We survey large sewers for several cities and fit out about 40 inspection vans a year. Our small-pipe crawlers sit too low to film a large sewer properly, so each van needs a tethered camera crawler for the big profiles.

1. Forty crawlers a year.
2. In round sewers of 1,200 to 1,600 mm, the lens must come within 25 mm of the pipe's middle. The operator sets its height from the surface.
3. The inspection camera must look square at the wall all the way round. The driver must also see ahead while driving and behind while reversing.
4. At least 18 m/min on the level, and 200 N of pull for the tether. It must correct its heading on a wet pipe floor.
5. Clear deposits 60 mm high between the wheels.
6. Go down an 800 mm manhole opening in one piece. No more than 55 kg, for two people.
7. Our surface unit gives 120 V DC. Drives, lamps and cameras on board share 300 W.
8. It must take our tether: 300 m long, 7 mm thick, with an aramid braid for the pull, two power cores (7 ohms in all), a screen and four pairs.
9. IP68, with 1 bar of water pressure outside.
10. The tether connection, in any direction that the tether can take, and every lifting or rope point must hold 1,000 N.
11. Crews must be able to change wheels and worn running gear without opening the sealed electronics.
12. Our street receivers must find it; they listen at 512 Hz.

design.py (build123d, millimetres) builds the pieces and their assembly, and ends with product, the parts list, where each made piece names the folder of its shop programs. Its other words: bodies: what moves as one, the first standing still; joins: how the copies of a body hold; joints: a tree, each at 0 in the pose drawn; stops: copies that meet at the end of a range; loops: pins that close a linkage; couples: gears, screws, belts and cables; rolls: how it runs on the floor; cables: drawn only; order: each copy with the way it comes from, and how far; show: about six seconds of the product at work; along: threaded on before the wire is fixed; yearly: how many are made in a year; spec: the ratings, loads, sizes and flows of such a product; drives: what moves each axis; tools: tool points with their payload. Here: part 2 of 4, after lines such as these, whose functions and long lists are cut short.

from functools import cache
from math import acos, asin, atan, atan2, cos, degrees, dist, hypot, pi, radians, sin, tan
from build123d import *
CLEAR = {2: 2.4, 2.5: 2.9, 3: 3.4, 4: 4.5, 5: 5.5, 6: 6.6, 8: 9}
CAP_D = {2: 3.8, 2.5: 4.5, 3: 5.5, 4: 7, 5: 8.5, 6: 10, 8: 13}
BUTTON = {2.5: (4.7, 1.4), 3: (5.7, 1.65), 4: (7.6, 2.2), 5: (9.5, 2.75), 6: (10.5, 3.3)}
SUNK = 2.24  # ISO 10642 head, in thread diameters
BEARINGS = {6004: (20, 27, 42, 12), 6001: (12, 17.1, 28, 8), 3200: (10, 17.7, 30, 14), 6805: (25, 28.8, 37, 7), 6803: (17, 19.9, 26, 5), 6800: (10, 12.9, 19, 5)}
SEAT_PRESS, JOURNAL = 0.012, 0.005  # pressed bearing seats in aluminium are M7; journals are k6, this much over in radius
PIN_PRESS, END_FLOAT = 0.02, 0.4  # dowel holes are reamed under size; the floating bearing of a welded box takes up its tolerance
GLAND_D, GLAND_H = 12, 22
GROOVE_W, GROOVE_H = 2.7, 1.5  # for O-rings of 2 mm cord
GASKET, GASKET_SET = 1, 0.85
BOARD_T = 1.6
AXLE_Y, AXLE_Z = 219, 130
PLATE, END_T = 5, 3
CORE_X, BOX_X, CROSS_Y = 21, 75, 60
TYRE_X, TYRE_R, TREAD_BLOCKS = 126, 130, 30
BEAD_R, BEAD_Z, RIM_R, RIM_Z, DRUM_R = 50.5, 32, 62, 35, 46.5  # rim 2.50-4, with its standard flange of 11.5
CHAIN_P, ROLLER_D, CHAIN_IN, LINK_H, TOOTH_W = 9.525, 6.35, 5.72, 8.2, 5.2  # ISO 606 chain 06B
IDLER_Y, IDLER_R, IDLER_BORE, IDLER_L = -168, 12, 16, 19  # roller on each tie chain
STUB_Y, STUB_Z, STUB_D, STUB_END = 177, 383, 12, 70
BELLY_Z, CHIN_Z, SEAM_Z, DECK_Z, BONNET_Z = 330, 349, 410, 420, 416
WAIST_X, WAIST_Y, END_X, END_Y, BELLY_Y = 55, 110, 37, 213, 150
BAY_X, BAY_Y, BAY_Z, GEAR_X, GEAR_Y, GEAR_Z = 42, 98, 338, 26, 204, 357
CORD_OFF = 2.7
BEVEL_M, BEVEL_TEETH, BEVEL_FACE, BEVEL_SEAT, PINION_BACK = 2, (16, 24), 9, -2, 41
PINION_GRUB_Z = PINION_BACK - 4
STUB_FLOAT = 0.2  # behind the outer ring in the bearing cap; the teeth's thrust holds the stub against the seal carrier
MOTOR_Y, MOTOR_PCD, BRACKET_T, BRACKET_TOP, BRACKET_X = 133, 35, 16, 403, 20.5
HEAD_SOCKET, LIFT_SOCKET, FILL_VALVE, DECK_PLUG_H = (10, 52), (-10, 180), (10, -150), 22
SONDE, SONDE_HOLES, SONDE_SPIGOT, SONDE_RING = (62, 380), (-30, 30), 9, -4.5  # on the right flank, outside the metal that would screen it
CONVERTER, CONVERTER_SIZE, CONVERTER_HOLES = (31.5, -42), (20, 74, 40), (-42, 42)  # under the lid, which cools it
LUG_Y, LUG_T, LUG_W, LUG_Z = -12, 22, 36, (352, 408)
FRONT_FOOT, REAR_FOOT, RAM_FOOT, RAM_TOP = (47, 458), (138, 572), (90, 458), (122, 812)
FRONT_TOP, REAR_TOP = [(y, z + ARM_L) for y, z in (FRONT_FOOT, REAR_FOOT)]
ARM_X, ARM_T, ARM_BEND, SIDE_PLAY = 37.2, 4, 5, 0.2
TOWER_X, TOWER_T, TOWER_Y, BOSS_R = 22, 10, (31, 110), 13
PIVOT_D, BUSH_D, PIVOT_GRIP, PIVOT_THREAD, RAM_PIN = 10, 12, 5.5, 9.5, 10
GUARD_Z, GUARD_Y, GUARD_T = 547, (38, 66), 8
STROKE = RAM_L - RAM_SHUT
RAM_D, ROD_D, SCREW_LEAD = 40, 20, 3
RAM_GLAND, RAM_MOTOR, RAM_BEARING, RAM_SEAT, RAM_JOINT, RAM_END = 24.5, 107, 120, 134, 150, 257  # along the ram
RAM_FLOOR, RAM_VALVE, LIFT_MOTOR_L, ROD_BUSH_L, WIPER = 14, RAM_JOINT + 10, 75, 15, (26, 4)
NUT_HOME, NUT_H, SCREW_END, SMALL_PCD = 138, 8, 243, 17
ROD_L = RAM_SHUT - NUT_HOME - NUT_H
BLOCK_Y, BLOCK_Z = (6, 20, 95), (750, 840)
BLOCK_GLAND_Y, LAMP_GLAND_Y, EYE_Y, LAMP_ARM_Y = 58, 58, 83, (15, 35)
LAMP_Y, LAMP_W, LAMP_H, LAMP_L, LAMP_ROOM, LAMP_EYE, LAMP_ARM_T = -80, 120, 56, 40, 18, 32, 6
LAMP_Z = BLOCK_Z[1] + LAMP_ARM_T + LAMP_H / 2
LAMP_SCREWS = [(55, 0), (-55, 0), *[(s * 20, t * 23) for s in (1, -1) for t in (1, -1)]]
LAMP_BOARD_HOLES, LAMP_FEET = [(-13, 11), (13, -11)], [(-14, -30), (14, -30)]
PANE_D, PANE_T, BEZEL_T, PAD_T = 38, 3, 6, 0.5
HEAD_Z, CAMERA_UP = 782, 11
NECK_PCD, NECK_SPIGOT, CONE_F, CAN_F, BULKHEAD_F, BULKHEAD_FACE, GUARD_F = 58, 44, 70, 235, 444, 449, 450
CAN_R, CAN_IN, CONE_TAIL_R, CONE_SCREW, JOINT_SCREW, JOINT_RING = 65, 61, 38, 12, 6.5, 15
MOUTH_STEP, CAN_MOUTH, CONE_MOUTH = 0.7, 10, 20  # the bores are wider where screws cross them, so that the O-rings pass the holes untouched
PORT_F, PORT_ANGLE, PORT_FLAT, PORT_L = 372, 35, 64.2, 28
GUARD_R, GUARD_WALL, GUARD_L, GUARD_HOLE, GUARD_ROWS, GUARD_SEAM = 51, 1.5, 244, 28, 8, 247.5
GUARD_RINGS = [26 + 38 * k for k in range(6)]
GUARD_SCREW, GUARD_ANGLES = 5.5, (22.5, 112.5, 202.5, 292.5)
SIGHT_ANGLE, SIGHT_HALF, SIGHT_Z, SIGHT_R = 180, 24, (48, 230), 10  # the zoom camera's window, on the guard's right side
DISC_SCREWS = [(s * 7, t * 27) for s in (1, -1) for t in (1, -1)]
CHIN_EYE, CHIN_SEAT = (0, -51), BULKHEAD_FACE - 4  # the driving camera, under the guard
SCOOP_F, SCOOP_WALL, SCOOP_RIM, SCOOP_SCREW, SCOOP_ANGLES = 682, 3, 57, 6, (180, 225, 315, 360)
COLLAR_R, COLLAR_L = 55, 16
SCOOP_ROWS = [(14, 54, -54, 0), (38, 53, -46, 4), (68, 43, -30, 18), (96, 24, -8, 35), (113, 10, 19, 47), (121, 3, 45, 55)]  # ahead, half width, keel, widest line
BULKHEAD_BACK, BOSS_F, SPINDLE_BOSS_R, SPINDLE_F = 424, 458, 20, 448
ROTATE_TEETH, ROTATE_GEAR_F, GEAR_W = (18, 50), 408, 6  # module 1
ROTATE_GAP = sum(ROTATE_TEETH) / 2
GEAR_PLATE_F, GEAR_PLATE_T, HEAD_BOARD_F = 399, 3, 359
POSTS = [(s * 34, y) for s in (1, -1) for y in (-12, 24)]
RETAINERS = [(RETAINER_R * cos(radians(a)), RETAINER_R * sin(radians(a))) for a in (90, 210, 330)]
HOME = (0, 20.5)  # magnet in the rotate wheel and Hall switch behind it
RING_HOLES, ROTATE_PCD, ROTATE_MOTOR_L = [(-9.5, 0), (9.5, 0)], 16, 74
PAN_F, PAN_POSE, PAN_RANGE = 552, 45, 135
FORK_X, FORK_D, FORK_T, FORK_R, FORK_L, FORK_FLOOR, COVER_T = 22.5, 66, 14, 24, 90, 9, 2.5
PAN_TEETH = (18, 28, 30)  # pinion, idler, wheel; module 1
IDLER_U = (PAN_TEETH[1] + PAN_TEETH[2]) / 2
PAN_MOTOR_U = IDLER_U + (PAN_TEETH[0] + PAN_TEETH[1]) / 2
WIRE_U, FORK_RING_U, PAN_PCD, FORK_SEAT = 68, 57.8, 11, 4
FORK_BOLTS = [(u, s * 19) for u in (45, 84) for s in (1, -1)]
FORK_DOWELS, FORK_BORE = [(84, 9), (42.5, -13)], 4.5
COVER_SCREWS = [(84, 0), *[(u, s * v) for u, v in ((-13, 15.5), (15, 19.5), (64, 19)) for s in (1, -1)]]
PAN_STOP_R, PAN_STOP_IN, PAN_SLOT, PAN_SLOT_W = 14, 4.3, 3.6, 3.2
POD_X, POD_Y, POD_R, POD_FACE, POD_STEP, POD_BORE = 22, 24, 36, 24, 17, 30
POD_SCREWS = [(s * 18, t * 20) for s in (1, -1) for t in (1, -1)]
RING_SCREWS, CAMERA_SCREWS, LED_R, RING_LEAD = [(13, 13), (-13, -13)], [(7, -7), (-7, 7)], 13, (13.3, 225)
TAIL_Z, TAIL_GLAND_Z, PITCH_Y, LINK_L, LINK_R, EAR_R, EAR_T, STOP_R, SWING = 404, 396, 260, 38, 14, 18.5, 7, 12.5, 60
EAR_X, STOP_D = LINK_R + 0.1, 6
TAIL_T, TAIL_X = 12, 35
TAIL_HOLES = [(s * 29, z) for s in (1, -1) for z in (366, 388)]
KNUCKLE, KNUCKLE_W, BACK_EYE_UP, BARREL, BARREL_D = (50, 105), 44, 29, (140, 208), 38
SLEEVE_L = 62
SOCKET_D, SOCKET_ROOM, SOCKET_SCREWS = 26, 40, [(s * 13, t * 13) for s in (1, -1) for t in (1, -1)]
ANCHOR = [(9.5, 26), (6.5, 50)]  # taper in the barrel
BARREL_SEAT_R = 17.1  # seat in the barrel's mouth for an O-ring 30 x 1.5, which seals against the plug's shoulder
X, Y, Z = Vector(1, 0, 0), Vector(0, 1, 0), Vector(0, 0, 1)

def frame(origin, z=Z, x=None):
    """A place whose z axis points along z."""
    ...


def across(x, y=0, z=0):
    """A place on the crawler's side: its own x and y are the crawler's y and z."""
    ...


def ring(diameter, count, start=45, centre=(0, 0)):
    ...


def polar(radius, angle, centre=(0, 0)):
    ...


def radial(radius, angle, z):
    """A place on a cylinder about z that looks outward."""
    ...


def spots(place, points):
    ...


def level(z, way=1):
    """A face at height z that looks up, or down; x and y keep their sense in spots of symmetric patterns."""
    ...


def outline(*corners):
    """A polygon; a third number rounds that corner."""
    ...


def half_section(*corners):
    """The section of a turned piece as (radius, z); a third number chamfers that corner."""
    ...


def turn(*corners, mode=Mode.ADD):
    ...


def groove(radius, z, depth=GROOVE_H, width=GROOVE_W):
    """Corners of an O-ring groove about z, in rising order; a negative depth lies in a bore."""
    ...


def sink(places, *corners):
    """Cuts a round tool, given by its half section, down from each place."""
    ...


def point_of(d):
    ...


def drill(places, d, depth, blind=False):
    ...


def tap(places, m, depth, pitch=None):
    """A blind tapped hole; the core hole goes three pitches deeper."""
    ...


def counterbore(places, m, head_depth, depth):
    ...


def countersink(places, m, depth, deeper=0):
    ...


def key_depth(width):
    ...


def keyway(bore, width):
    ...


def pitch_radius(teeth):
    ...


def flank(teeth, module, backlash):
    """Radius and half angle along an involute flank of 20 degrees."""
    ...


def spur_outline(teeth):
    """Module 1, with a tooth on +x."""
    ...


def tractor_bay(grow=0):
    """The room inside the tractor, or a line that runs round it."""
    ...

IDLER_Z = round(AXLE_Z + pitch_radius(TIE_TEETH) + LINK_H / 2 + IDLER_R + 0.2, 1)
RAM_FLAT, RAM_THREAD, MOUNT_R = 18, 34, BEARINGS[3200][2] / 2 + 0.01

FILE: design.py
def make_ram_can():
    """Holds the lift motor, and swings on the foot pin; its mouth and its inner shoulder both stop short of the tube, which so clamps bearing and mount."""
    r, mouth, end = RAM_D / 2, RAM_JOINT - 3.5, RAM_JOINT - 0.3
    with BuildPart() as part:
        turn((0, -10), (r, -10, 2), (r, end, 0.4), (17.5, end, 0.5), (17.5, mouth), (RAM_THREAD / 2, mouth), (RAM_THREAD / 2, RAM_SEAT + 3), (17.2, RAM_SEAT + 3), (17.2, RAM_SEAT - 1),
             (MOUNT_R, RAM_SEAT - 1, 0.5), (MOUNT_R, RAM_MOTOR), (13.5, RAM_MOTOR), (13.5, 31), (11, 31), (11, RAM_FLOOR), (0, RAM_FLOOR - point_of(22)))
        with Locations((r + RAM_FLAT, 0, RAM_GLAND)):
            Box(2 * r, RAM_D, 22, mode=Mode.SUBTRACT)
        drill([radial(RAM_FLAT, 0, RAM_GLAND)], GLAND_D, 10)  # M12 x 1.5
        drill([radial(r, 90, 0)], RAM_PIN + 0.05, RAM_D)
    return part.part


ROD_RING, NUT_TOP = RAM_END - 8.5, round(NUT_HOME + NUT_H + STROKE, 1)


def make_ram_tube():
    """Guides the rod in a bush, behind an O-ring and a wiper; a valve fills the ram with nitrogen, so that it never sucks."""
    r, bush, wiper, mouth = ROD_D / 2 + 0.1, NUT_TOP + ROD_BUSH_L, RAM_END - WIPER[1], RAM_JOINT - 3.5
    with BuildPart() as part:
        turn((11.5, RAM_SEAT, 0.5), (RAM_THREAD / 2, RAM_SEAT, 1), (RAM_THREAD / 2, mouth), (16, mouth), (16, RAM_JOINT), (RAM_D / 2, RAM_JOINT, 0.4), (RAM_D / 2, RAM_JOINT + 20), (16, RAM_JOINT + 28),
             (16, RAM_END, 1), (WIPER[0] / 2, RAM_END, 0.5), (WIPER[0] / 2, wiper), (r, wiper), *groove(r, ROD_RING, -GROOVE_H)[::-1], (r, bush), (11.5, bush))
        with Locations((RAM_D / 2 + RAM_FLAT, 0, RAM_VALVE)):
            Box(RAM_D, RAM_D, 17, mode=Mode.SUBTRACT)
        drill([radial(RAM_FLAT, 0, RAM_VALVE)], 8, 8)  # M8
    return part.part


MOUNT_FLOOR = 4


def make_motor_mount():
    top = RAM_BEARING - RAM_MOTOR
    with BuildPart() as part:
        turn((5.5, 0), (MOUNT_R - 0.03, 0, 0.5), (MOUNT_R - 0.03, top, 0.5), (11.6, top), (11.6, MOUNT_FLOOR), (5.5, MOUNT_FLOOR))
        drill(spots(level(MOUNT_FLOOR), ring(SMALL_PCD, 3, 0)), CLEAR[2.5], MOUNT_FLOOR)
    return part.part


def make_ram_rod():
    r = ROD_D / 2
    with BuildPart() as part:  # ground bar; M16 x 1 for the nut
        turn((8, 0), (r, 0, 0.8), (r, ROD_L + 10, 1.5), (0, ROD_L + 10), (0, 100 + point_of(12.5)), (6.25, 100), (6.25, 18), (7.5, 18 - point_of(15) + point_of(12.5) - 0.01), (7.5, 14), (8, 14))
        drill([radial(r, 90, ROD_L)], RAM_PIN + 0.05, ROD_D)
    return part.part


def make_rod_spacer():
    length = TOWER_X - ROD_D / 2 - 0.3
    with BuildPart() as part:
        turn((RAM_PIN / 2 + 0.1, 0), (8, 0, 0.4), (8, length, 0.4), (RAM_PIN / 2 + 0.1, length))
    return part.part


# ================================================================ lamp
def make_lamp_arm():
    feet = [(x, LAMP_Y - z) for x, z in LAMP_FEET]
    with BuildPart() as part:
        extrude(outline((-21, LAMP_Y + 12, 8), (21, LAMP_Y + 12, 8), (21, 45, 5), (-21, 45, 5)), LAMP_ARM_T)
        drill(spots(level(LAMP_ARM_T), [(0, y) for y in LAMP_ARM_Y]), CLEAR[6], LAMP_ARM_T)
        drill(spots(level(LAMP_ARM_T), feet), CLEAR[5], LAMP_ARM_T)
    return part.part


def lamp_outline(inset=0):
    with BuildSketch() as sketch:
        RectangleRounded(LAMP_W - 2 * inset, LAMP_H - 2 * inset, 22 - inset)
    return sketch.sketch


def make_lamp_housing():
    """Two eyes, each dimmed by itself."""
    with BuildPart() as part:
        extrude(lamp_outline(), -LAMP_L)
        chamfer(part.faces().sort_by(Axis.Z)[0].edges(), 2.5)
        extrude(lamp_outline(9.5), -LAMP_ROOM, mode=Mode.SUBTRACT)
        tap(spots(level(0), LAMP_SCREWS), 3, 6.5)
        tap(spots(level(-LAMP_ROOM), LAMP_BOARD_HOLES), 3, 5.5)
        sink([level(-LAMP_L, -1)], (GLAND_D / 2, -11), (5.25, -11), (5.25, LAMP_ROOM - LAMP_L), (0, LAMP_ROOM - LAMP_L))  # M12 x 1.5
        tap([frame((x, -LAMP_H / 2, z), -Y) for x, z in LAMP_FEET], 5, 11.5)
    return part.part


def make_lamp_gasket():
    with BuildPart() as part:
        extrude(lamp_outline(), GASKET)
        extrude(lamp_outline(9.5), GASKET, mode=Mode.SUBTRACT)
        drill(spots(level(GASKET), LAMP_SCREWS), CLEAR[3], GASKET)
    return part.part


LAMP_EYES = [(s * LAMP_EYE, 0) for s in (1, -1)]


def make_lamp_bezel():
    """The glass panes are bonded in from behind; no screw bears on them."""
    with BuildPart() as part:
        extrude(lamp_outline(), BEZEL_T)
        sink(spots(level(0, -1), LAMP_EYES), (PANE_D / 2 + 0.1, -PANE_T), (17, -PANE_T), (17, -BEZEL_T), (0, -BEZEL_T))
        drill(spots(level(BEZEL_T), LAMP_SCREWS), CLEAR[3], BEZEL_T)
    return part.part


def lamp_insert(thickness):
    with BuildPart() as part:
        extrude(lamp_outline(10.5), thickness)
        drill(spots(level(thickness), LAMP_BOARD_HOLES), 3.2, thickness)
        drill([level(thickness)], 8, thickness)
    return part.part


def make_lamp_board():
    return lamp_insert(BOARD_T)


# ================================================================ head
NECK_L, NECK_FLANGE, NECK_RING, NECK_ANGLES = CONE_F + BLOCK_Y[0], 8, 30, (90, 210, 330)
NECK_END, NECK_PLUG_L = NECK_L + 36, 30


def make_neck():
    """Ends in the socket at which the camera is unplugged."""
    r = NECK_SPIGOT / 2 - 0.03
    with BuildPart() as part:
        turn((9.25, -11, 1), (14.97, -11, 0.8), *groove(14.97, -5.5), (14.97, 0), (36, 0, 0.5), (36, NECK_FLANGE, 1), (24, NECK_FLANGE), (24, NECK_L, 0.3),
             (r + MOUTH_STEP, NECK_L), (r + MOUTH_STEP, NECK_L + CONE_MOUTH - 0.5), (r, NECK_L + CONE_MOUTH + 0.5), *groove(r, NECK_L + NECK_RING), (r, NECK_END, 1),
             (10, NECK_END), (10, NECK_END - 13), (9.25, NECK_END - 13))  # M20 x 1.5
        drill(spots(level(NECK_FLANGE), ring(NECK_PCD, 4)), CLEAR[5], NECK_FLANGE)
        tap([radial(r + MOUTH_STEP, a, NECK_L + CONE_SCREW) for a in NECK_ANGLES], 5, 8.2)
    return part.part


CONE_BORE = 2
JOINT_ANGLES = (45, 135, 225, 315)
SPIGOT_R = CAN_IN - 0.05
LAND_R, LAND_L = SPIGOT_R + MOUTH_STEP, CAN_MOUTH - 0.3


def make_tail_cone():
    length, bore = CAN_F - CONE_F, NECK_SPIGOT / 2
    with BuildPart() as part:
        turn((bore + MOUTH_STEP, 0, 1), (CONE_TAIL_R, 0, 3), (CONE_TAIL_R, 22), (CAN_R, length - 8), (CAN_R, length, 0.5), (LAND_R, length), (LAND_R, length + LAND_L), (SPIGOT_R, length + LAND_L + 1),
             *groove(SPIGOT_R, length + JOINT_RING), (SPIGOT_R, length + 20, 1), (51, length + 20, 0.5), (51, 108), (37, 38), (bore, 38), (bore, CONE_MOUTH + 2), (bore + MOUTH_STEP, CONE_MOUTH))
        countersink([radial(CONE_TAIL_R, a, CONE_SCREW) for a in NECK_ANGLES], 5, CONE_TAIL_R - bore + 1, CONE_BORE)
        tap([radial(LAND_R, a, length + JOINT_SCREW) for a in JOINT_ANGLES], 4, 5.9)
    return part.part


def make_camera_can():
    """The pressure indicator's flat lies on +x."""
    length, port = BULKHEAD_F - CAN_F, radial(PORT_FLAT, 0, PORT_F - CAN_F)
    with BuildPart() as part:
        mouth = CAN_IN + MOUTH_STEP
        turn((mouth, 0, 0.6), (CAN_R, 0, 0.5), (CAN_R, length, 0.5), (mouth, length, 0.6), (mouth, length - CAN_MOUTH), (CAN_IN, length - CAN_MOUTH - 2), (CAN_IN, CAN_MOUTH + 2), (mouth, CAN_MOUTH))
        countersink([radial(CAN_R, a - PORT_ANGLE, z) for a in JOINT_ANGLES for z in (JOINT_SCREW, length - JOINT_SCREW)], 4, CAN_R - CAN_IN + 1)
        with BuildSketch(Plane(port)):
            Rectangle(PORT_L, CAN_R)
        extrude(amount=CAN_R - PORT_FLAT + 1, mode=Mode.SUBTRACT)
        drill([port], GLAND_D + 0.2, CAN_R - CAN_IN + 1)
    return part.part


def make_bulkhead():
    """Closes the can; the spindle's bearings lie above its middle, the driving camera below."""
    centre, land = Pos(Y=CAMERA_UP), BULKHEAD_F - LAND_L
    with BuildPart() as part:
        turn((0, BULKHEAD_BACK), (SPIGOT_R, BULKHEAD_BACK, 1), *groove(SPIGOT_R, BULKHEAD_F - JOINT_RING), (SPIGOT_R, land - 1), (LAND_R, land), (LAND_R, BULKHEAD_F), (CAN_R, BULKHEAD_F, 0.5),
             (CAN_R, BULKHEAD_FACE, 1), (0, BULKHEAD_FACE))
        with Locations(centre * Pos(Z=BULKHEAD_FACE)):
            Cylinder(SPINDLE_BOSS_R, BOSS_F - BULKHEAD_FACE, align=(Align.CENTER, Align.CENTER, Align.MIN))
        back, seat, bore, mouth = centre * level(BULKHEAD_BACK, -1), BULKHEAD_BACK - SPINDLE_F, (BEARINGS[6805][2] - SEAT_PRESS) / 2, BULKHEAD_BACK - BOSS_F
        sink([back], (19, 0), (bore, -0.5), (bore, seat), (16.5, seat), (16.5, seat - 1), (15, seat - 1), (15, mouth + 1), (16, mouth), (0, mouth))  # 6805 seats and the O-ring's lead-in
        sink([Pos(*CHIN_EYE, BULKHEAD_FACE)], (10.25, CHIN_SEAT - BULKHEAD_FACE), (6.1, CHIN_SEAT - BULKHEAD_FACE), (6.1, BULKHEAD_BACK - BULKHEAD_FACE), (0, BULKHEAD_BACK - BULKHEAD_FACE))
        tap([centre * frame((*p, BULKHEAD_BACK), -Z) for p in RETAINERS], 4, 8.5)
        tap([centre * frame((*p, BULKHEAD_BACK), -Z) for p in POSTS], 3, 7)
        tap([radial(LAND_R, a, BULKHEAD_F - JOINT_SCREW) for a in JOINT_ANGLES], 4, 7)
    return part.part


DISC_R, DISC_T = GUARD_R - GUARD_WALL - 0.15, BOSS_F + 3 - GUARD_F


def make_guard_disc():
    """Carries the guard on the spindle; its narrow gap round the bulkhead's boss keeps grit from the spindle's O-ring."""
    gap, lip = SPINDLE_BOSS_R + 0.3, BOSS_F + 0.5 - GUARD_F
    with BuildPart() as part:
        turn((gap, 0, 0.8), (DISC_R, 0, 0.5), (DISC_R, DISC_T, 1), (15, DISC_T, 0.5), (15, lip), (gap, lip))
        countersink(spots(level(0, -1), DISC_SCREWS), 4, DISC_T)
        tap([radial(DISC_R, a, GUARD_SCREW) for a in GUARD_ANGLES], 4, 8)
    return part.part


SIGHT_RINGS = [(SIGHT_ANGLE, z) for z in GUARD_RINGS if SIGHT_Z[0] < z < SIGHT_Z[1]]
GUARD_HOLES = [hole for k in range(GUARD_ROWS) for z in GUARD_RINGS if (hole := (360 * k / GUARD_ROWS, z)) not in SIGHT_RINGS]


def make_guard():
    """Rolled from perforated sheet. It turns with the fork, so the window stays before the lens from 22 to 135 degrees of pan, all round the pipe."""
    with BuildPart() as window:
        revolve(half_section(*[(GUARD_R + r, SIGHT_Z[k]) for r, k in ((-5, 0), (3, 0), (3, 1), (-5, 1))]), Axis.Z, 2 * SIGHT_HALF)
        fillet(window.edges().filter_by(GeomType.LINE).sort_by(SortBy.LENGTH)[:4], SIGHT_R)
    with BuildPart() as part:
        with BuildSketch():
            Circle(GUARD_R)
            Circle(GUARD_R - GUARD_WALL, mode=Mode.SUBTRACT)
        extrude(amount=GUARD_L)
        drill([radial(GUARD_R, a, z) for a, z in GUARD_HOLES], GUARD_HOLE, 6)
        add(Rot(Z=SIGHT_ANGLE - SIGHT_HALF) * window.part, mode=Mode.SUBTRACT)
        drill([radial(GUARD_R, a, GUARD_SCREW) for a in GUARD_ANGLES], CLEAR[4], 3)
        drill([radial(GUARD_R, a, SCOOP_F - GUARD_F + SCOOP_SCREW) for a in SCOOP_ANGLES], CLEAR[3], 3)
    return part.part


def scoop_section(ahead, half, keel, widest):
    with BuildSketch(Plane.XY.offset(ahead)) as sketch:
        with BuildLine():
            bilge = [(half * cos(radians(a)), widest + (widest - keel) * sin(radians(a))) for a in range(180, 361, 15)]
            Spline(*bilge)
            Polyline(bilge[-1], (half, SCOOP_RIM + 15), (-half, SCOOP_RIM + 15), bilge[0])
        make_face()
    return sketch.sketch


def make_scoop():
    """Bow that lifts the head over steps and pushes rags aside."""
    inside = [(f - 1 - 0.5 * k, w - SCOOP_WALL + 0.5, keel + SCOOP_WALL - 0.5 + k, widest) for k, (f, w, keel, widest) in enumerate(SCOOP_ROWS[:-1])]
    with BuildPart() as part:
        loft([scoop_section(*row) for row in SCOOP_ROWS])
        turn((0, 0), (COLLAR_R, 0), (COLLAR_R, COLLAR_L, 0.8), (0, COLLAR_L))
        loft([scoop_section(*row) for row in inside], mode=Mode.SUBTRACT)
        drill([level(0, -1)], 2 * GUARD_R + 0.5, SCOOP_ROWS[0][0] - 0.5)
        extrude(Plane.ZY * outline((-5, 8), (20, 8, 8), (40, SCOOP_RIM - 4, 14), (80, SCOOP_RIM + 2, 100), (130, SCOOP_RIM - 6), (130, 90), (-5, 90)), 70, both=True, mode=Mode.SUBTRACT)
        drill([radial(COLLAR_R, a, 31) for a in (215, 325)], 20, 16)  # drains
        sink([radial(COLLAR_R, a, SCOOP_SCREW) for a in SCOOP_ANGLES], (3.5, -0.5), (1.8, -0.5), (1.8, -5), (0, -5))
    return part.part


BASE_Z = (GUARD_F + DISC_T - SPINDLE_F, PAN_F - SPINDLE_F - 39)
SPINDLE_RING, ARM_GROOVE = 6, 1.15
SPINDLE_GROOVE, TRUNNION_GROOVE = 1.74, 1.3  # O-rings that turn are greased, and squeezed by a tenth only


def arm_place(side):
    """A fork arm on the spindle: origin on the pan axis, x toward the spindle, z outward."""
    return frame((side * FORK_X, 0, PAN_F - SPINDLE_F), X * side, -Z)


def make_spindle():
    tail, back = ROTATE_GEAR_F - 1 - SPINDLE_F, BULKHEAD_BACK - SPINDLE_F
    with BuildPart() as part:
        turn((4, tail, 0.5), (12.48, tail, 0.8), (12.48, back - 1), (12.5 + JOURNAL, back), (12.5 + JOURNAL, 0), (14.3, 0), (14.3, 1.5), (14.95, 2.5), *groove(14.95, SPINDLE_RING, SPINDLE_GROOVE), (14.95, BASE_Z[0]),
             (FORK_D / 2, BASE_Z[0], 0.5), (FORK_D / 2, BASE_Z[1], 0.5), (0, BASE_Z[1]), (0, PAN_F - SPINDLE_F - WIRE_U + point_of(8)), (4, PAN_F - SPINDLE_F - WIRE_U))
        for side in (1, -1):
            face = arm_place(side)
            with BuildSketch(Plane(face)):
                Rectangle(2 * PAN_F, FORK_D)
            extrude(amount=FORK_D, mode=Mode.SUBTRACT)
            with BuildSketch(Plane(face * Pos(FORK_RING_U))):
                Circle(17.6)
                Circle(15.5, mode=Mode.SUBTRACT)
            extrude(amount=-ARM_GROOVE, mode=Mode.SUBTRACT)
            tap(spots(face, FORK_BOLTS), 3, 8.5)
            drill(spots(face, FORK_DOWELS), 3 - PIN_PRESS, 5.5, blind=True)
        tap(spots(level(BASE_Z[0], -1), DISC_SCREWS), 4, 10.5)
        drill(spots(arm_place(1), [(PAN_MOTOR_U, 0)]), 16.5, 2 * FORK_X)
        drill(spots(arm_place(-1), [(WIRE_U, 0)]), 8, FORK_X + 2, blind=True)
    return part.part


def make_bearing_spacer():
    with BuildPart() as part:
        turn((16.5, 0), (18.45, 0, 0.3), (18.45, SPINDLE_F - BULKHEAD_BACK - 2 * BEARINGS[6805][3], 0.3), (16.5, SPINDLE_F - BULKHEAD_BACK - 2 * BEARINGS[6805][3]))
    return part.part


WHEEL_GRUB, PINION_GRUB = 10, 9.5


def make_rotate_wheel():
    top = BULKHEAD_BACK - ROTATE_GEAR_F
    with BuildPart() as part:
        extrude(spur_outline(ROTATE_TEETH[1]), GEAR_W)
        turn((0, 0), (17, 0), (17, top - 1), (14.3, top - 1), (14.3, top), (0, top))
        drill([level(top)], 25, top)
        drill([radial(17, a, WHEEL_GRUB) for a in (0, 90)], 4, 6)  # M4 set screws
        drill([frame((*HOME, 0), -Z)], 4.1, 2, blind=True)  # for the magnet
    return part.part


def make_rotate_pinion():
    with BuildPart() as part:
        extrude(spur_outline(ROTATE_TEETH[0]), GEAR_W)
        turn((0, 0), (7, 0), (7, 13, 0.4), (0, 13))
        drill([level(13)], 4, 13)
        drill([radial(7, 0, PINION_GRUB)], 3, 6)  # M3 set screw
    return part.part


def make_gear_plate():
    with BuildPart() as part:
        extrude(outline((-41, 31, 6), (-41, -20, 6), (-12, -49, 8), (12, -49, 8), (41, -20, 6), (41, 31, 6)), GEAR_PLATE_T)
        face = level(GEAR_PLATE_T)
        drill(spots(face, POSTS), CLEAR[3], GEAR_PLATE_T)
        drill(spots(face, [(0, 0), (0, -ROTATE_GAP)]), 10, GEAR_PLATE_T)
        drill(spots(face, RING_HOLES), 2, GEAR_PLATE_T)  # M2
        drill(spots(face, [HOME]), 4, GEAR_PLATE_T)  # M4
        drill(spots(face, ring(ROTATE_PCD, 2, 0, (0, -ROTATE_GAP))), CLEAR[2], GEAR_PLATE_T)
    return part.part

HEAD_BOARD = [(50, -18, 4), (50, 10, 4), (38, 29, 4), (22, 43, 4)]  # half its outline, about the spindle


def make_head_board():
    with BuildPart() as part:
        extrude(outline(*HEAD_BOARD, *[(-x, y, r) for x, y, r in HEAD_BOARD[::-1]]), BOARD_T)
        drill(spots(level(BOARD_T), POSTS), 3.2, BOARD_T)
        drill([level(BOARD_T)], 6, BOARD_T)
    return part.part


def stop_slot(radius, start, sweep, width):
    with BuildSketch() as sketch:
        SlotArc(Edge.make_three_point_arc(*[(*polar(radius, start + sweep * f), 0) for f in (0, 0.5, 1)]), width)
    return sketch.sketch


def fork_outline():
    with BuildSketch() as sketch:
        add(outline((0, -FORK_R), (FORK_L, -FORK_R, 4), (FORK_L, FORK_R, 4), (0, FORK_R)))
        Circle(FORK_R)
    return sketch.sketch


def gear_room():
    with BuildSketch() as sketch:
        for u, teeth in zip((PAN_MOTOR_U, IDLER_U, 0), PAN_TEETH):
            with Locations((u, 0)):
                Circle(teeth / 2 + 2)
        with Locations((WIRE_U - 6, 0)):
            SlotCenterToCenter(12, 12)
    return sketch.sketch


PAN_HEADS, PAN_SEAT_R = 6.8, (BEARINGS[6800][2] - SEAT_PRESS) / 2


def make_fork_arm():
    """Both arms are alike: one holds the pan gears, the other the leads. The ends of the arc slot stop the pod, which is homed against them."""
    with BuildPart() as part:
        extrude(fork_outline(), FORK_T)
        extrude(Pos(Z=FORK_FLOOR) * gear_room(), FORK_T, mode=Mode.SUBTRACT)
        floor, motor = level(FORK_FLOOR), Pos(PAN_MOTOR_U)
        sink([floor], (PAN_SEAT_R + 0.3, 0), (PAN_SEAT_R, -0.3), (PAN_SEAT_R, FORK_SEAT - FORK_FLOOR), (7.5, FORK_SEAT - FORK_FLOOR), (7.5, FORK_SEAT - FORK_FLOOR - 0.4), (5.55, FORK_SEAT - FORK_FLOOR - 0.4),
             (5.05, FORK_SEAT - FORK_FLOOR - 0.9), (5.05, -FORK_FLOOR), (0, -FORK_FLOOR))
        drill([floor * motor], 16, FORK_FLOOR - PAN_HEADS)
        drill([motor * level(0, -1)], 16.2, FORK_SEAT)
        drill([floor * motor], 6, FORK_FLOOR)
        drill(spots(floor * motor, ring(PAN_PCD, 2, 90)), CLEAR[2], FORK_FLOOR)
        drill(spots(floor, [(WIRE_U, 0)]), 8, FORK_FLOOR)
        drill(spots(floor, [(IDLER_U, 0)]), 4 - PIN_PRESS, 6, blind=True)
        counterbore(spots(level(FORK_T), FORK_BOLTS), 3, FORK_BORE, FORK_T)
        drill([frame((*p, 0), -Z) for p in FORK_DOWELS], 3.02, 4, blind=True)
        extrude(stop_slot(PAN_STOP_R, -PAN_RANGE, 2 * PAN_RANGE, PAN_SLOT_W), PAN_SLOT, mode=Mode.SUBTRACT)
        tap(spots(level(FORK_T), COVER_SCREWS), 3, 5.5)
    return part.part


def fork_sheet(thickness, opening=None):
    with BuildPart() as part:
        extrude(fork_outline(), thickness)
        drill(spots(level(thickness), COVER_SCREWS), 3.2, thickness)
        if opening:
            extrude(opening, thickness, mode=Mode.SUBTRACT)
    return part.part


def make_arm_gasket():
    return fork_sheet(GASKET, gear_room())


def make_arm_cover():
    return fork_sheet(COVER_T)


PAN_GEAR_Z, PAN_GEAR_W, PAN_BORES = FORK_FLOOR + 0.5, 4, (2, 4.05, 8)


def pan_gear(k):
    with BuildPart() as part:
        extrude(spur_outline(PAN_TEETH[k]), PAN_GEAR_W)
        drill([level(PAN_GEAR_W)], PAN_BORES[k], PAN_GEAR_W)
    return part.part


D_BORE = [polar(1.52, a) for a in range(48, 313, 12)]  # for a shaft of 3 with a flat


def make_pan_pinion():
    with BuildPart() as part:
        add(pan_gear(0))
        extrude(outline(*D_BORE), PAN_GEAR_W, mode=Mode.SUBTRACT)
    return part.part


def make_pan_idler():
    return pan_gear(1)


def make_pan_wheel():
    return pan_gear(2)


TRUNNION_R, TRUNNION_RING, PULLER = 5 + JOURNAL, 1.8, 5


def trunnion(*end):
    """z = 0 lies on the fork arm's inner face; the outer end is tapped M5 for a puller."""
    shoulder, top = POD_X - FORK_X, end[-1][1]
    with BuildPart() as part:  # 6800 seat
        turn((2.1, shoulder - 6.5), (4.515, shoulder - 6.5, 0.4), (4.515, shoulder), (TRUNNION_R, shoulder), *groove(TRUNNION_R, TRUNNION_RING, TRUNNION_GROOVE, 2.1), *end,
             (2.5, top), (2.5, top - PULLER), (2.1, top - PULLER))
    return part.part


def make_drive_trunnion():
    return trunnion((TRUNNION_R, PAN_GEAR_Z, 0.3), (4.015, PAN_GEAR_Z), (4.015, PAN_GEAR_Z + PAN_GEAR_W, 0.3))


def make_lead_trunnion():
    return trunnion((TRUNNION_R, FORK_FLOOR, 0.4))


def pod_room(inset=0):
    with BuildSketch() as sketch:
        RectangleRounded(36 - 2 * inset, 38 - 2 * inset, 8 - inset)
    return sketch.sketch


def make_pod():
    with BuildPart() as part:
        with BuildSketch(Plane.YZ):
            Circle(POD_R)
            with Locations((0, POD_FACE)):
                Rectangle(2 * POD_Y, 4 * POD_R, align=(Align.CENTER, Align.MAX), mode=Mode.INTERSECT)
        extrude(amount=POD_X, both=True)
        extrude(Pos(Z=POD_STEP) * pod_room(), POD_FACE, mode=Mode.SUBTRACT)
        drill([level(POD_STEP)], POD_BORE, 46)
        drill([frame((POD_X, 0, 0), X)], 9, 2 * POD_X)
        drill([frame((-POD_X, 0, -PAN_STOP_R), -X)], 3 - PIN_PRESS, PAN_STOP_IN + 0.5, blind=True)
        tap(spots(level(POD_FACE), POD_SCREWS), 2.5, 6.2)
        tap(spots(level(POD_STEP), RING_SCREWS), 2, 5.2)
    return part.part


def pod_sheet(thickness, opening=None):
    with BuildPart() as part:
        with BuildSketch():
            RectangleRounded(2 * POD_X, 2 * POD_Y, 3)
        extrude(amount=thickness)
        drill(spots(level(thickness), POD_SCREWS), CLEAR[2.5], thickness)
        if opening:
            extrude(opening, thickness, mode=Mode.SUBTRACT)
    return part.part


WINDOW_T, POD_BEZEL_T, PORT_D, LED_PORT_D, HOOD_H = 2, 4, 13, 10, POD_FACE + GASKET_SET - POD_STEP - BOARD_T
LEDS = ring(2 * LED_R, 4, 0)


def make_pod_gasket():
    return pod_sheet(GASKET, pod_room())


def make_pod_bezel():
    """The lens and each LED have a glass of their own, bonded in flush."""
    with BuildPart() as part:
        add(pod_sheet(POD_BEZEL_T))
        for points, d, bore in (([(0, 0)], PORT_D, 11), (LEDS, LED_PORT_D, 8.5)):
            sink(spots(level(POD_BEZEL_T), points), (d / 2 + 0.1, -WINDOW_T), (bore / 2, -WINDOW_T), (bore / 2, -POD_BEZEL_T), (0, -POD_BEZEL_T))
    return part.part


def make_lens_hood():
    """Keeps the LEDs' light from the lens."""
    with BuildPart() as part:
        turn((6.1, 0, 0.3), (7.5, 0), (7.5, HOOD_H - 0.1), (6.1, HOOD_H - 0.1))
    return part.part


def make_light_ring():
    with BuildPart() as part:
        extrude(pod_room(0.5), BOARD_T)
        drill([level(BOARD_T)], 12.6, BOARD_T)
        drill(spots(level(BOARD_T), RING_SCREWS + CAMERA_SCREWS), 2.2, BOARD_T)
    return part.part


# ================================================================ cable joint and plug
def ear_holes(start, sweep):
    """Pivot hole, and the slot whose ends stop the joint."""
    with BuildSketch() as sketch:
        Circle(PIVOT_D / 2 + 0.02)
        add(stop_slot(STOP_R, start, sweep, STOP_D + 0.1))
    return sketch.sketch


def make_tail_fork():
    """Origin on the pitch axis, z across the crawler."""
    wall, low, wide = END_Y - PITCH_Y, 358 - TAIL_Z, EAR_X + EAR_T
    with BuildPart() as part:
        with BuildSketch():
            Circle(EAR_R)
            Rectangle(-wall, 2 * EAR_R, align=(Align.MAX, Align.CENTER))
        extrude(amount=wide, both=True)
        Box(2 * -wall, 2 * EAR_R, 2 * EAR_X, mode=Mode.SUBTRACT)
        extrude(outline((wall, low), (wall + TAIL_T, low), (wall + TAIL_T, EAR_R), (wall, EAR_R)), TAIL_X, both=True)
        extrude(ear_holes(0, 90), wide, both=True, mode=Mode.SUBTRACT)
        drill([frame((wall + TAIL_T, z - TAIL_Z, x), X) for x, z in TAIL_HOLES], CLEAR[5], TAIL_T)
        drill([frame((wall + TAIL_T, TAIL_GLAND_Z - TAIL_Z, 0), X)], 22, TAIL_T)
    return part.part


LINK_SIDES = [frame(p + n * LINK_R, n, toward) for p, axis, toward in ((Vector(), X, Y), (Y * LINK_L, Z, -Y)) for n in (axis, -axis)]  # x toward the middle


def make_cardan_link():
    with BuildPart() as part:
        with Locations((0, LINK_L / 2, 0)):
            Box(2 * LINK_R, LINK_L, 2 * LINK_R)
        Cylinder(LINK_R, 2 * LINK_R, rotation=(0, 90, 0))
        with Locations((0, LINK_L, 0)):
            Cylinder(LINK_R, 2 * LINK_R)
        drill([frame((0, -LINK_R, 0), -Y)], 8.5, LINK_L + 2 * LINK_R)  # way for the lead
        for end in (Plane((0, -LINK_R, 0), x_dir=Y, z_dir=Z), Plane((0, LINK_L + LINK_R, 0), x_dir=Y, z_dir=X)):
            with BuildSketch(end):
                SlotOverall(2 * (LINK_R + 8.5), 9)
            extrude(amount=LINK_R, both=True, mode=Mode.SUBTRACT)  # room for the lead to bend
        drill(LINK_SIDES[::2], 8, 2 * LINK_R)  # M8
        drill([side * Pos(STOP_R) for side in LINK_SIDES], STOP_D - PIN_PRESS, 7, blind=True)
    return part.part


PLUG_FORK_R, PLUG_FORK_BACK, THROAT = 28.5, 31, 22


def make_plug_fork():
    """Origin on the swing axis, which is x; the thread is M20 x 1.5."""
    end = KNUCKLE[0]
    with BuildPart() as part:
        turn((0, -EAR_R - 1), (PLUG_FORK_R, -EAR_R - 1), (PLUG_FORK_R, PLUG_FORK_BACK), (15, PLUG_FORK_BACK), (15, end, 0.5), (8.9, end), (8.9, end + 3), (10, end + 3), (10, end + 12, 1), (0, end + 12))
        with BuildSketch(Plane.YZ):
            Circle(EAR_R)
            Rectangle(2 * EAR_R, 2 * end, align=(Align.CENTER, Align.MIN))
        extrude(amount=EAR_X + EAR_T, both=True, mode=Mode.INTERSECT)
        Box(2 * EAR_X, 4 * EAR_R, 2 * THROAT, mode=Mode.SUBTRACT)
        extrude(Plane.YZ * ear_holes(-90 - SWING, 2 * SWING), EAR_X + EAR_T, both=True, mode=Mode.SUBTRACT)
        sink([level(end + 12)], (GLAND_D / 2, -10.5), (5.25, -10.5), (5.25, -end), (0, -end))  # M12 x 1.5 for the gland that seals the knuckle
    return part.part


KNUCKLE_PLUG = 83.5


def make_knuckle():
    """Holds the tether's flanged socket, with room round the gland for the spare length of its cores, and above it the rear camera."""
    front, back = KNUCKLE
    with BuildPart() as part:
        extrude(Plane.XZ * outline((-22, front, 4), (46, front, 28), (46, back, 6), (-22, back, 4)), KNUCKLE_W / 2, both=True)
        chamfer(part.faces().filter_by(Axis.Y).edges(), 3)
        sink([level(back)], (SOCKET_D / 2 + 0.8, 0), (SOCKET_D / 2, -0.8), (SOCKET_D / 2, -SOCKET_ROOM), (10, -SOCKET_ROOM), (10, front - back), (0, front - back))  # M20 x 1.5
        tap(spots(level(back), SOCKET_SCREWS), 3, 7)
        with BuildSketch(Plane.XY.offset(front)):
            Circle(13.1)
            Circle(11, mode=Mode.SUBTRACT)
        extrude(amount=ARM_GROOVE, mode=Mode.SUBTRACT)  # O-ring against the fork's shoulder
        sink([Pos(BACK_EYE_UP) * level(back)], (8, -20), (7.25, -20), (7.25, -29), (0, -29 - point_of(14.5)))  # M16 x 1.5
        sink([frame((-22, 0, KNUCKLE_PLUG), -X)], (4, -10.5), (3.375, -10.5), (3.375, -22 - BACK_EYE_UP), (0, -22 - BACK_EYE_UP))  # way for the lead, shut by M8
    return part.part


def make_plug_barrel():
    length = BARREL[1] - BARREL[0]
    with BuildPart() as part:  # M30 x 1.5 on the plug, M16 x 1.5 for the sleeve
        turn((BARREL_SEAT_R, 0), (BARREL_D / 2, 0, 0.6), (BARREL_D / 2, length, 2), (8, length), (8, length - 13), (8.2, length - 13), (8.2, length - 16), (ANCHOR[1][0], length - 16), *ANCHOR[::-1],
             (13.5, ANCHOR[0][1]), (13.5, 16), (15.2, 16), (15.2, 13), (15, 13), (15, ARM_GROOVE), (BARREL_SEAT_R, ARM_GROOVE))
    return part.part


def make_anchor_cone():
    """Wedges the tether's aramid braid in the barrel's taper, where it is potted: the pull reaches neither gland nor contacts."""
    (large, low), (small, high) = ANCHOR
    with BuildPart() as part:
        turn((3.6, low, 1), (large - 0.03, low), (small - 0.03, high), (3.6, high, 0.4))
    return part.part


# ================================================================ bought parts
def socket(af, top, depth):
    with BuildSketch(Plane.XY.offset(top)) as key:
        RegularPolygon(af / 2, 6, major_radius=False)
    extrude(key.sketch, -depth, mode=Mode.SUBTRACT)


def hexagon(af, low, high):
    with BuildSketch(Plane.XY.offset(low)) as flats:
        RegularPolygon(af / 2, 6, major_radius=False)
    extrude(flats.sketch, high - low)


@cache
def cap_screw(m, length):
    with BuildPart() as part:
        turn((0, -length), (m / 2, -length, 0.1 * m), (m / 2, 0), (CAP_D[m] / 2, 0), (CAP_D[m] / 2, m, 0.1 * m), (0, m))
        socket(0.8 * m, m, 0.55 * m)
    return part.part


@cache
def button_screw(m, length):
    d, h = BUTTON[m]
    with BuildPart() as part:
        turn((0, -length), (m / 2, -length, 0.1 * m), (m / 2, 0), (d / 2, 0), (d / 2, 0.15 * h), (0.45 * d, 0.45 * h), (0.35 * d, 0.78 * h), (0.23 * d, h), (0, h))
        socket(0.62 * m, h, 0.6 * h)
    return part.part


@cache
def sunk_screw(m, length):
    r = SUNK * m / 2
    with BuildPart() as part:
        turn((0, -length), (m / 2, -length, 0.1 * m), (m / 2, m / 2 - r), (r, 0), (0, 0))
        socket(0.62 * m, 0, 0.44 * m)
    return part.part


@cache
def set_screw(m, length):
    with BuildPart() as part:
        turn((0, -length), (m / 2, -length, 0.12 * m), (m / 2, 0), (0, 0))
        socket(0.5 * m, 0, 0.39 * length)
    return part.part


@cache
def nut(m, flats, height, crown=0):
    with BuildPart() as part:
        hexagon(flats, 0, height)
        if crown:
            turn((0, height), (0.47 * flats, height), (0.47 * flats, crown, 0.4), (0, crown))
        drill([level(height + crown)], m, height + crown)
    return part.part


@cache
def dowel(d, length):
    with BuildPart() as part:
        turn((0, 0), (d / 2, 0, 0.1 * d), (d / 2, length, 0.1 * d), (0, length))
    return part.part


@cache
def plain_ring(bore, outside, width):
    with BuildPart() as part:
        turn((bore / 2, 0), (outside / 2, 0), (outside / 2, width), (bore / 2, width))
    return part.part


@cache
def plain_disc(d, width):
    with BuildPart() as part:
        turn((0, 0), (d / 2, 0), (d / 2, width), (0, width))
    return part.part


def inner_ring(number):
    bore, middle, _, width = BEARINGS[number]
    return plain_ring(bore, middle, width)


def outer_ring(number):
    _, middle, outside, width = BEARINGS[number]
    return plain_ring(middle + 0.6, outside, width)


@cache
def o_ring(bore, cord=2):
    with BuildPart() as part:
        Torus((bore + cord) / 2, cord / 2)
    return part.part


@cache
def lip_seal(bore, outside, width):
    r = bore / 2
    with BuildPart() as part:
        turn((r - 0.1, 1.5), (r + 1.2, 0.5), (r + 1.8, 1.5), (r + 1.8, width - 1.5), (outside / 2 - 1.2, width - 1.5), (outside / 2 - 1.2, 0), (outside / 2, 0, 0.3), (outside / 2, width), (r + 0.3, width))
    return part.part


@cache
def parallel_key(width, length):
    """DIN 6885 A along z, standing on y = 0."""
    with BuildPart() as part:
        with BuildSketch(Plane((0, 0, 0), x_dir=Z, z_dir=Y)):
            SlotOverall(length, width)
        extrude(amount=width)
    return part.part


@cache
def standoff(length, stud):
    with BuildPart() as part:
        hexagon(5.5, 0, length)
        turn((0, -stud), (1.5, -stud, 0.3), (1.5, 0), (0, 0))
        drill([level(length)], 3, min(length - 1, 8))
    return part.part


@cache
def make_gland():
    with BuildPart() as part:
        turn((0, -8), (GLAND_D / 2, -8), (GLAND_D / 2, 5.5), (8.3, 5.5), (8.3, 16), (6, GLAND_H), (0, GLAND_H))
        hexagon(15, 0, 3.5)
        drill([level(GLAND_H)], 6.5, GLAND_H + 8)
    return part.part


@cache
def make_bush():
    with BuildPart() as part:
        turn((PIVOT_D / 2 + 0.02, 0), (9, 0), (9, 1), (BUSH_D / 2, 1), (BUSH_D / 2, 5, 0.3), (PIVOT_D / 2 + 0.02, 5))
    return part.part


def make_cord_seal():
    with BuildPart() as part:
        with BuildSketch():
            add(tractor_bay(CORD_OFF + 0.85))
            add(tractor_bay(CORD_OFF - 0.85), mode=Mode.SUBTRACT)
        extrude(amount=1.9)
    return part.part


def make_tyre():
    step = 360 / TREAD_BLOCKS
    rows = [[(118, -7), (TYRE_R, -6), (TYRE_R, 6), (118, 7)], [(116, 10), (129.3, 11), (126.5, 22), (113, 23)], [(111, 26), (125, 27), (119, 37), (106, 42.5), (101, 36)]]
    with BuildPart() as part:
        with BuildSketch(Plane.XZ):
            with BuildLine():
                side = [(RIM_R + 1, BEAD_Z), (71, 38), (87, 41.5), (104, 39), (116, 30.5), (123, 16)]
                Spline(*side, (125, 0), *[(r, -z) for r, z in side[::-1]])
                Polyline(side[0], (BEAD_R - 1.2, BEAD_Z), (BEAD_R - 1.2, -BEAD_Z), (RIM_R + 1, -BEAD_Z))  # the beads stretch onto the rim
            make_face()
        revolve(axis=Axis.Z)
        blocks = []
        for k, row in enumerate(rows):
            for s in (1, -1) if k else (1,):
                block = Solid.revolve(half_section(*[(r, s * z) for r, z in row]).face(), 0.68 * step, Axis.Z)
                blocks += [Rot(Z=(n + k % 2 / 2 + 0.16) * step) * block for n in range(TREAD_BLOCKS)]
        add(blocks)
    return part.part


def make_tyre_valve():
    """TR87: the stem bends outward along the axle."""
    with BuildPart() as part:
        turn((0, -4), (5.6, -4), (5.6, 5, 1), (0, 5))
        with BuildLine(Plane.XZ) as stem:
            FilletPolyline((0, 4), (0, 14), (-20, 14), radius=7)
        with BuildSketch(Plane.XY.offset(4)):
            Circle(3.8)
        sweep(path=stem.line)
    return part.part


def roller_chain(first, first_teeth, second, second_teeth):
    """A closed 06B chain round two sprockets."""
    wheels = [(first, first_teeth), (second, second_teeth)]
    wraps = []
    for (here, teeth), (there, other) in (wheels, wheels[::-1]):
        toward = degrees(atan2(there[1] - here[1], there[0] - here[0]))
        leave = degrees(acos((pitch_radius(teeth) - pitch_radius(other)) / dist(here, there)))
        seats = sorted((90 + 360 * k / teeth - toward) % 360 for k in range(teeth))
        wraps.append([polar(pitch_radius(teeth), toward + a, here) for a in seats if leave - 0.01 <= a <= 360.01 - leave])
    runs = [(wraps[0][-1], wraps[1][0]), (wraps[1][-1], wraps[0][0])]
    links = [round(dist(*run) / CHAIN_P) for run in runs]
    links[0] += (sum(links) + len(wraps[0]) + len(wraps[1])) % 2
    pins = [p for wrap, (a, b), n in zip(wraps, runs, links) for p in wrap + [(a[0] + (b[0] - a[0]) * k / n, a[1] + (b[1] - a[1]) * k / n) for k in range(1, n)]]
    plates = [[], []]
    for k, (a, b) in enumerate(zip(pins, pins[1:] + pins[:1])):
        with BuildSketch() as plate:
            SlotCenterPoint(((a[0] + b[0]) / 2, (a[1] + b[1]) / 2), b, LINK_H - 0.2 * (k % 2))
        plates[k % 2].append(plate.face())
    with BuildPart() as part:
        solids = [Solid.make_cylinder(ROLLER_D / 2, CHAIN_IN, Plane((*p, -CHAIN_IN / 2))) for p in pins]
        for faces, z, thickness in zip(plates, (CHAIN_IN / 2, CHAIN_IN / 2 + 1.3), (1.3, 1.2)):
            solids += [Solid.extrude(Pos(Z=s * z) * face, Z * s * thickness) for face in faces for s in (1, -1)]
        add(solids[0].fuse(*solids[1:]))
    return part.part


def bevel_gear(teeth, mate, bore, key, hub, nose=None):
    """Stock straight bevel gear: apex at the origin, hub toward +z, a tooth on +x, or a gap on the larger gear of a pair; nose: radius and end of a hub on the toothed side."""
    cone = atan(teeth / mate)
    length = BEVEL_M * hypot(teeth, mate) / 2
    back, small = length * tan(cone), 1 - BEVEL_FACE / length
    spot = lambda up, side=0: Vector(length * sin(cone) + up * cos(cone), side, length * cos(cone) - up * sin(cone))
    side = [polar(r, half) for r, half in flank(teeth / cos(cone), BEVEL_M, 0.15)]
    side = [(back - 1.8 * BEVEL_M, side[0][1])] + side
    heel = [spot(r - back, w) for r, w in side] + [spot(r - back, -w) for r, w in side[::-1]]
    tooth = Solid.make_loft([Wire.make_polygon([p * f for p in heel]) for f in (1, small)], ruled=True)
    root, under = spot(-1.25 * BEVEL_M), spot(-2.2 * BEVEL_M)
    face = under.Z * small
    front = [(bore / 2, nose[1]), (*nose, 0.5), (nose[0], face)] if nose else [(bore / 2, face)]
    with BuildPart() as part:
        turn(*front, (root.X * small - 1.5, face), (root.X * small, root.Z * small), (root.X, root.Z), (under.X, under.Z), (hub[0][0], under.Z + 0.01), *hub, (bore / 2, hub[-1][1]))
        add([Rot(Z=360 * (k + (teeth > mate) / 2) / teeth) * tooth for k in range(teeth)])
        keyway(bore, key)
    return part.part


def make_bevel_pinion():
    shoulder, r = STUB_Y - MOTOR_Y - BRACKET_T, BEARINGS[6803][0] / 2 + JOURNAL
    with BuildPart() as part:
        add(bevel_gear(*BEVEL_TEETH, 10, 3, [(9.7, shoulder), (r, shoulder), (r, PINION_BACK, 0.5)]))
        drill([radial(r, 270, PINION_GRUB_Z)], 3, 5)
    return part.part


def make_bevel_wheel():
    return bevel_gear(*BEVEL_TEETH[::-1], STUB_D, 4, [(12, GEAR_X - 1), (8.5, GEAR_X - 1), (8.5, GEAR_X)], (10, BEVEL_SEAT))


def gearmotor(steps, pilot, shaft, screws, m):
    """Case of a planetary gearmotor: flange on z = 0, steps as (diameter, depth behind it)."""
    body = [c for k, (d, depth) in enumerate(steps) for c in ((d / 2, -steps[k - 1][1] if k else 0), (d / 2, -depth))]
    with BuildPart() as part:
        turn((0, -steps[-1][1]), *body[::-1], (pilot / 2, 0), (pilot / 2, 1.5), (shaft / 2 + 0.05, 1.5), (shaft / 2 + 0.05, -6), (0, -6))
        drill(spots(level(0), screws), m, 2.2 * m)
    return part.part


def motor_shaft(d, length, flat=0, key=None):
    with BuildPart() as part:
        turn((0, -5.9), (d / 2, -5.9), (d / 2, length, 0.3), (0, length))
        if flat:
            with Locations((d - 0.5, 0, length)):
                Box(d, d, 2 * flat, mode=Mode.SUBTRACT)
        if key:
            add(Pos(0, d / 2 - key_depth(key), length - 11.5) * parallel_key(key, 22))
    return part.part


SCREW_TAIL = RAM_MOTOR + 7


def make_lead_screw():
    """Tr12 x 3, with a journal, a thread for the lock nut and a socket for the motor's shaft."""
    with BuildPart() as part:
        turn((0, SCREW_TAIL), (5, SCREW_TAIL, 0.5), (5, RAM_SEAT), (7.5, RAM_SEAT), (7.5, RAM_SEAT + 2.5), (6, RAM_SEAT + 2.5), (6, SCREW_END, 1), (0, SCREW_END))
        add(Pos(Z=RAM_MOTOR) * motor_shaft(6, 18, 12), mode=Mode.SUBTRACT)
    return part.part


def make_lead_nut():
    with BuildPart() as part:
        turn((6.05, 0), (11.45, 0, 0.5), (11.45, NUT_H), (8, NUT_H), (8, NUT_H + 12, 0.6), (6.05, NUT_H + 12))
    return part.part


def make_slip_ring():
    with BuildPart() as part:
        turn((0, -20), (6.25, -20), (6.25, -2), (12, -2), (12, 0), (4, 0), (4, -6), (0, -6))
        drill(spots(level(0), RING_HOLES), 2.3, 2)
    return part.part


def make_slip_ring_rotor():
    with BuildPart() as part:
        turn((0, -5.9), (3.95, -5.9), (3.95, 18, 0.4), (0, 18))
    return part.part


def make_zoom_camera():
    with BuildPart() as part:
        turn((0, -38), (11, -38, 1), (11, -8), (12.5, -8), (12.5, 0), (6, 0), (6, 6.5), (4.8, 6.5), (4, 5.5), (0, 6))
        drill(spots(level(0), CAMERA_SCREWS), 2, 6)
    return part.part


def make_driving_camera():
    return threaded_fitting(12, CHIN_SEAT - BULKHEAD_BACK + 5, (10, 0), (10, 4.5, 0.5), (8.5, 4.5), (8.5, 4), (4, 4), (4, 4.5), (0, 4.5))


def make_led_reflector():
    with BuildPart() as part:
        turn((2.2, 0), (3.2, 0), (4.6, 6), (4.1, 6))
    return part.part


def make_wiper():
    r, (outside, width) = ROD_D / 2, WIPER
    with BuildPart() as part:
        turn((r + 0.6, 0), (outside / 2, 0, 0.3), (outside / 2, width), (r + 1.4, width), (r + 0.4, width + 2), (r - 0.1, width + 2), (r + 0.6, width - 1))
    return part.part


def make_converter():
    wide, long, high = CONVERTER_SIZE
    with BuildPart() as part:
        Box(wide, long, high, align=(Align.CENTER, Align.CENTER, Align.MIN))
        with BuildSketch():
            RectangleRounded(wide, 2 * CONVERTER_HOLES[1] + 8, 3)
        extrude(amount=3)
        drill(spots(level(3), [(0, y) for y in CONVERTER_HOLES]), CLEAR[3], 3)
    return part.part


def round_socket(m, stud, d, length):
    """Panel socket with a collar of 3, whose threaded nose takes the plug."""
    return threaded_fitting(m, stud, (m / 2 + 2, 0), (m / 2 + 2, 3, 0.5), (d / 2, 3), (d / 2, 3 + length, 0.5), (0, 3 + length))


def round_plug(d, depth, length):
    with BuildPart() as part:
        turn((d / 2, 0), (d / 2 + 2.5, 0, 0.5), (d / 2 + 2.5, depth + 3, 0.5), (d / 2 + 1, depth + 3), (d / 2 - 1, length), (0, length), (0, depth + 0.5), (d / 2, depth + 0.5))
    return part.part


def make_reflector():
    with BuildPart() as part:
        turn((7.5, 0), (9, 0), (17, 15), (15.8, 15))
    return part.part


def make_sonde():
    r = SONDE_SPIGOT / 2 - 0.03
    with BuildPart() as part:
        with Locations((0, 0, 7)):
            Box(14, 50, 14)
        with BuildSketch():
            RectangleRounded(14, 70, 3)
        extrude(amount=3)
        turn((0, -8), (r, -8, 0.5), *groove(r, SONDE_RING, ARM_GROOVE, 2.1), (r, 0), (0, 0))
        drill(spots(level(3), [(0, y) for y in SONDE_HOLES]), CLEAR[3], 3)
    return part.part


def threaded_fitting(m, stud, *body):
    with BuildPart() as part:
        turn((0, -stud), (m / 2, -stud, 0.5), (m / 2, 0), *body)
    return part.part


def make_eye_bolt():
    """DIN 580, M8."""
    with BuildPart() as part:
        add(threaded_fitting(8, 13, (10, 0), (10, 4), (6, 7), (0, 7)))
        with Locations(frame((0, 0, 18.5), Y)):
            Torus(14, 4)
    return part.part


def make_tether_socket():
    with BuildPart() as part:
        with BuildSketch():
            RectangleRounded(33, 33, 3)
        extrude(amount=4)
        turn((0, -6), (SOCKET_D / 2 - 0.03, -6, 0.5), (SOCKET_D / 2 - 0.03, 0), (15, 0), (15, 12, 1), (12, 12), (12, 26, 0.8), (0, 26))
        drill(spots(level(4), SOCKET_SCREWS), CLEAR[3], 4)
    return part.part


def make_tether_plug():
    length = BARREL[0] - KNUCKLE[1] - 12
    with BuildPart() as part:
        turn((12, 0), (BARREL_D / 2, 0, 2.5), (BARREL_D / 2, length, 0.6), (15, length), (15, length + 11, 0.8), (0, length + 11), (0, 14.5), (12, 14.5))
    return part.part


def make_bend_sleeve():
    with BuildPart() as part:
        turn((3.7, -12), (8, -12, 0.6), (8, 0), (11, 0), (11, 8, 1), (9.5, 8), (6, SLEEVE_L, 1), (3.7, SLEEVE_L))
    return part.part


# ================================================================ where the pieces stand
HERE = Location()
HALVES = [HERE, Rot(Z=180)]  # left, right
AXLES = [h * across(0, s * AXLE_Y, AXLE_Z) for h in HALVES for s in (1, -1)]  # left rear, left front, right front, right rear
BOX_AXLES, HUB_AXLES = AXLES[0::2], AXLES[1::2]
WHEELS = [a * Pos(Z=TYRE_X) for a in AXLES]
STUBS = [h * across(0, STUB_Y, STUB_Z) for h in HALVES]
CARRIERS, CAPS = [s * level(END_X) for s in STUBS], [s * level(-END_X, -1) for s in STUBS]
STUB_BEARINGS = [c * level(GEAR_X - END_X) for c in CARRIERS] + [c * level(GEAR_X - END_X - STUB_FLOAT) for c in CAPS]
MOTORS = [h * frame((0, MOTOR_Y, STUB_Z), Y, -X) for h in HALVES]
PINIONS = [h * frame((0, STUB_Y, STUB_Z), -Y, X) for h in HALVES]
LUGS = [across(WAIST_X), Pos(Y=2 * LUG_Y) * Rot(Z=180) * across(WAIST_X)]
SONDE_AT, CONVERTER_AT = frame((-WAIST_X, *SONDE), -X, Z), frame((*CONVERTER, SEAM_Z), -Z, X)
IDLERS = [h * across(0, IDLER_Y, IDLER_Z) for h in HALVES]
DECK_SOCKETS = [Pos(*p, DECK_Z) for p in (HEAD_SOCKET, LIFT_SOCKET)]
PIVOTS = [frame((s * (TOWER_X + TOWER_T), *p), X * s) for p in (FRONT_FOOT, FRONT_TOP, REAR_FOOT, REAR_TOP) for s in (1, -1)]
PLATE_PAIR = [across(TOWER_X), across(-TOWER_X - TOWER_T)]
RUBBERS = [frame((s * ARM_X, sum(GUARD_Y) / 2, GUARD_Z), X * s, Y) for s in (1, -1)]
RAM_WAY = Vector(0, RAM_TOP[0] - RAM_FOOT[0], RAM_TOP[1] - RAM_FOOT[1]).normalized()
RAM = frame((0, *RAM_FOOT), RAM_WAY, (0, RAM_WAY.Z, -RAM_WAY.Y))
LAMP = frame((0, LAMP_Y, LAMP_Z), -Y, X)
HEAD = frame((0, 0, HEAD_Z), -Y, X)
NECK, CONE, CAMERA = HEAD * Pos(Z=-BLOCK_Y[0]), HEAD * Pos(Z=CONE_F), HEAD * Pos(Y=CAMERA_UP)
ROTATE_MOTOR = CAMERA * Pos(0, -ROTATE_GAP, GEAR_PLATE_F)
ROTATE_PINION = CAMERA * Pos(0, -ROTATE_GAP, ROTATE_GEAR_F) * Rot(Z=90)
HEAD_BOARD_AT = CAMERA * frame((0, 0, HEAD_BOARD_F), -Z, -X)
FORK = CAMERA * Pos(Z=SPINDLE_F) * Rot(Z=90)
ARMS = [FORK * arm_place(s) for s in (1, -1)]  # gears, leads

PAN_MOTOR = ARMS[0] * Pos(PAN_MOTOR_U, 0, FORK_SEAT)
POD = FORK * Pos(Z=PAN_F - SPINDLE_F) * Rot(X=PAN_POSE)
COVER_Z, GLASS_Z = FORK_T + GASKET_SET, POD_FACE + GASKET_SET + POD_BEZEL_T - WINDOW_T
LINK = Pos(0, PITCH_Y, TAIL_Z)
PLUG = frame((0, PITCH_Y + LINK_L, TAIL_Z), (sin(radians(SWING)), cos(radians(SWING)), 0), Z)


def on(places, *then):
    """Each of the places, moved on by each of the others."""
    return [place * t for place in places for t in then]


def backward(z, points):
    return [frame((*p, z), -Z) for p in points]


AT = {
    # carriage
    "Cheek": on(HALVES, across(CORE_X)),
    "End plate": on(HALVES, across(0, AXLE_Y, AXLE_Z)),
    "Cross plate": on(HALVES, frame((0, CROSS_Y + PLATE, 0), -Y, X)),
    "Box plate": on(HALVES, across(BOX_X)),
    "Keel": [across(0)],
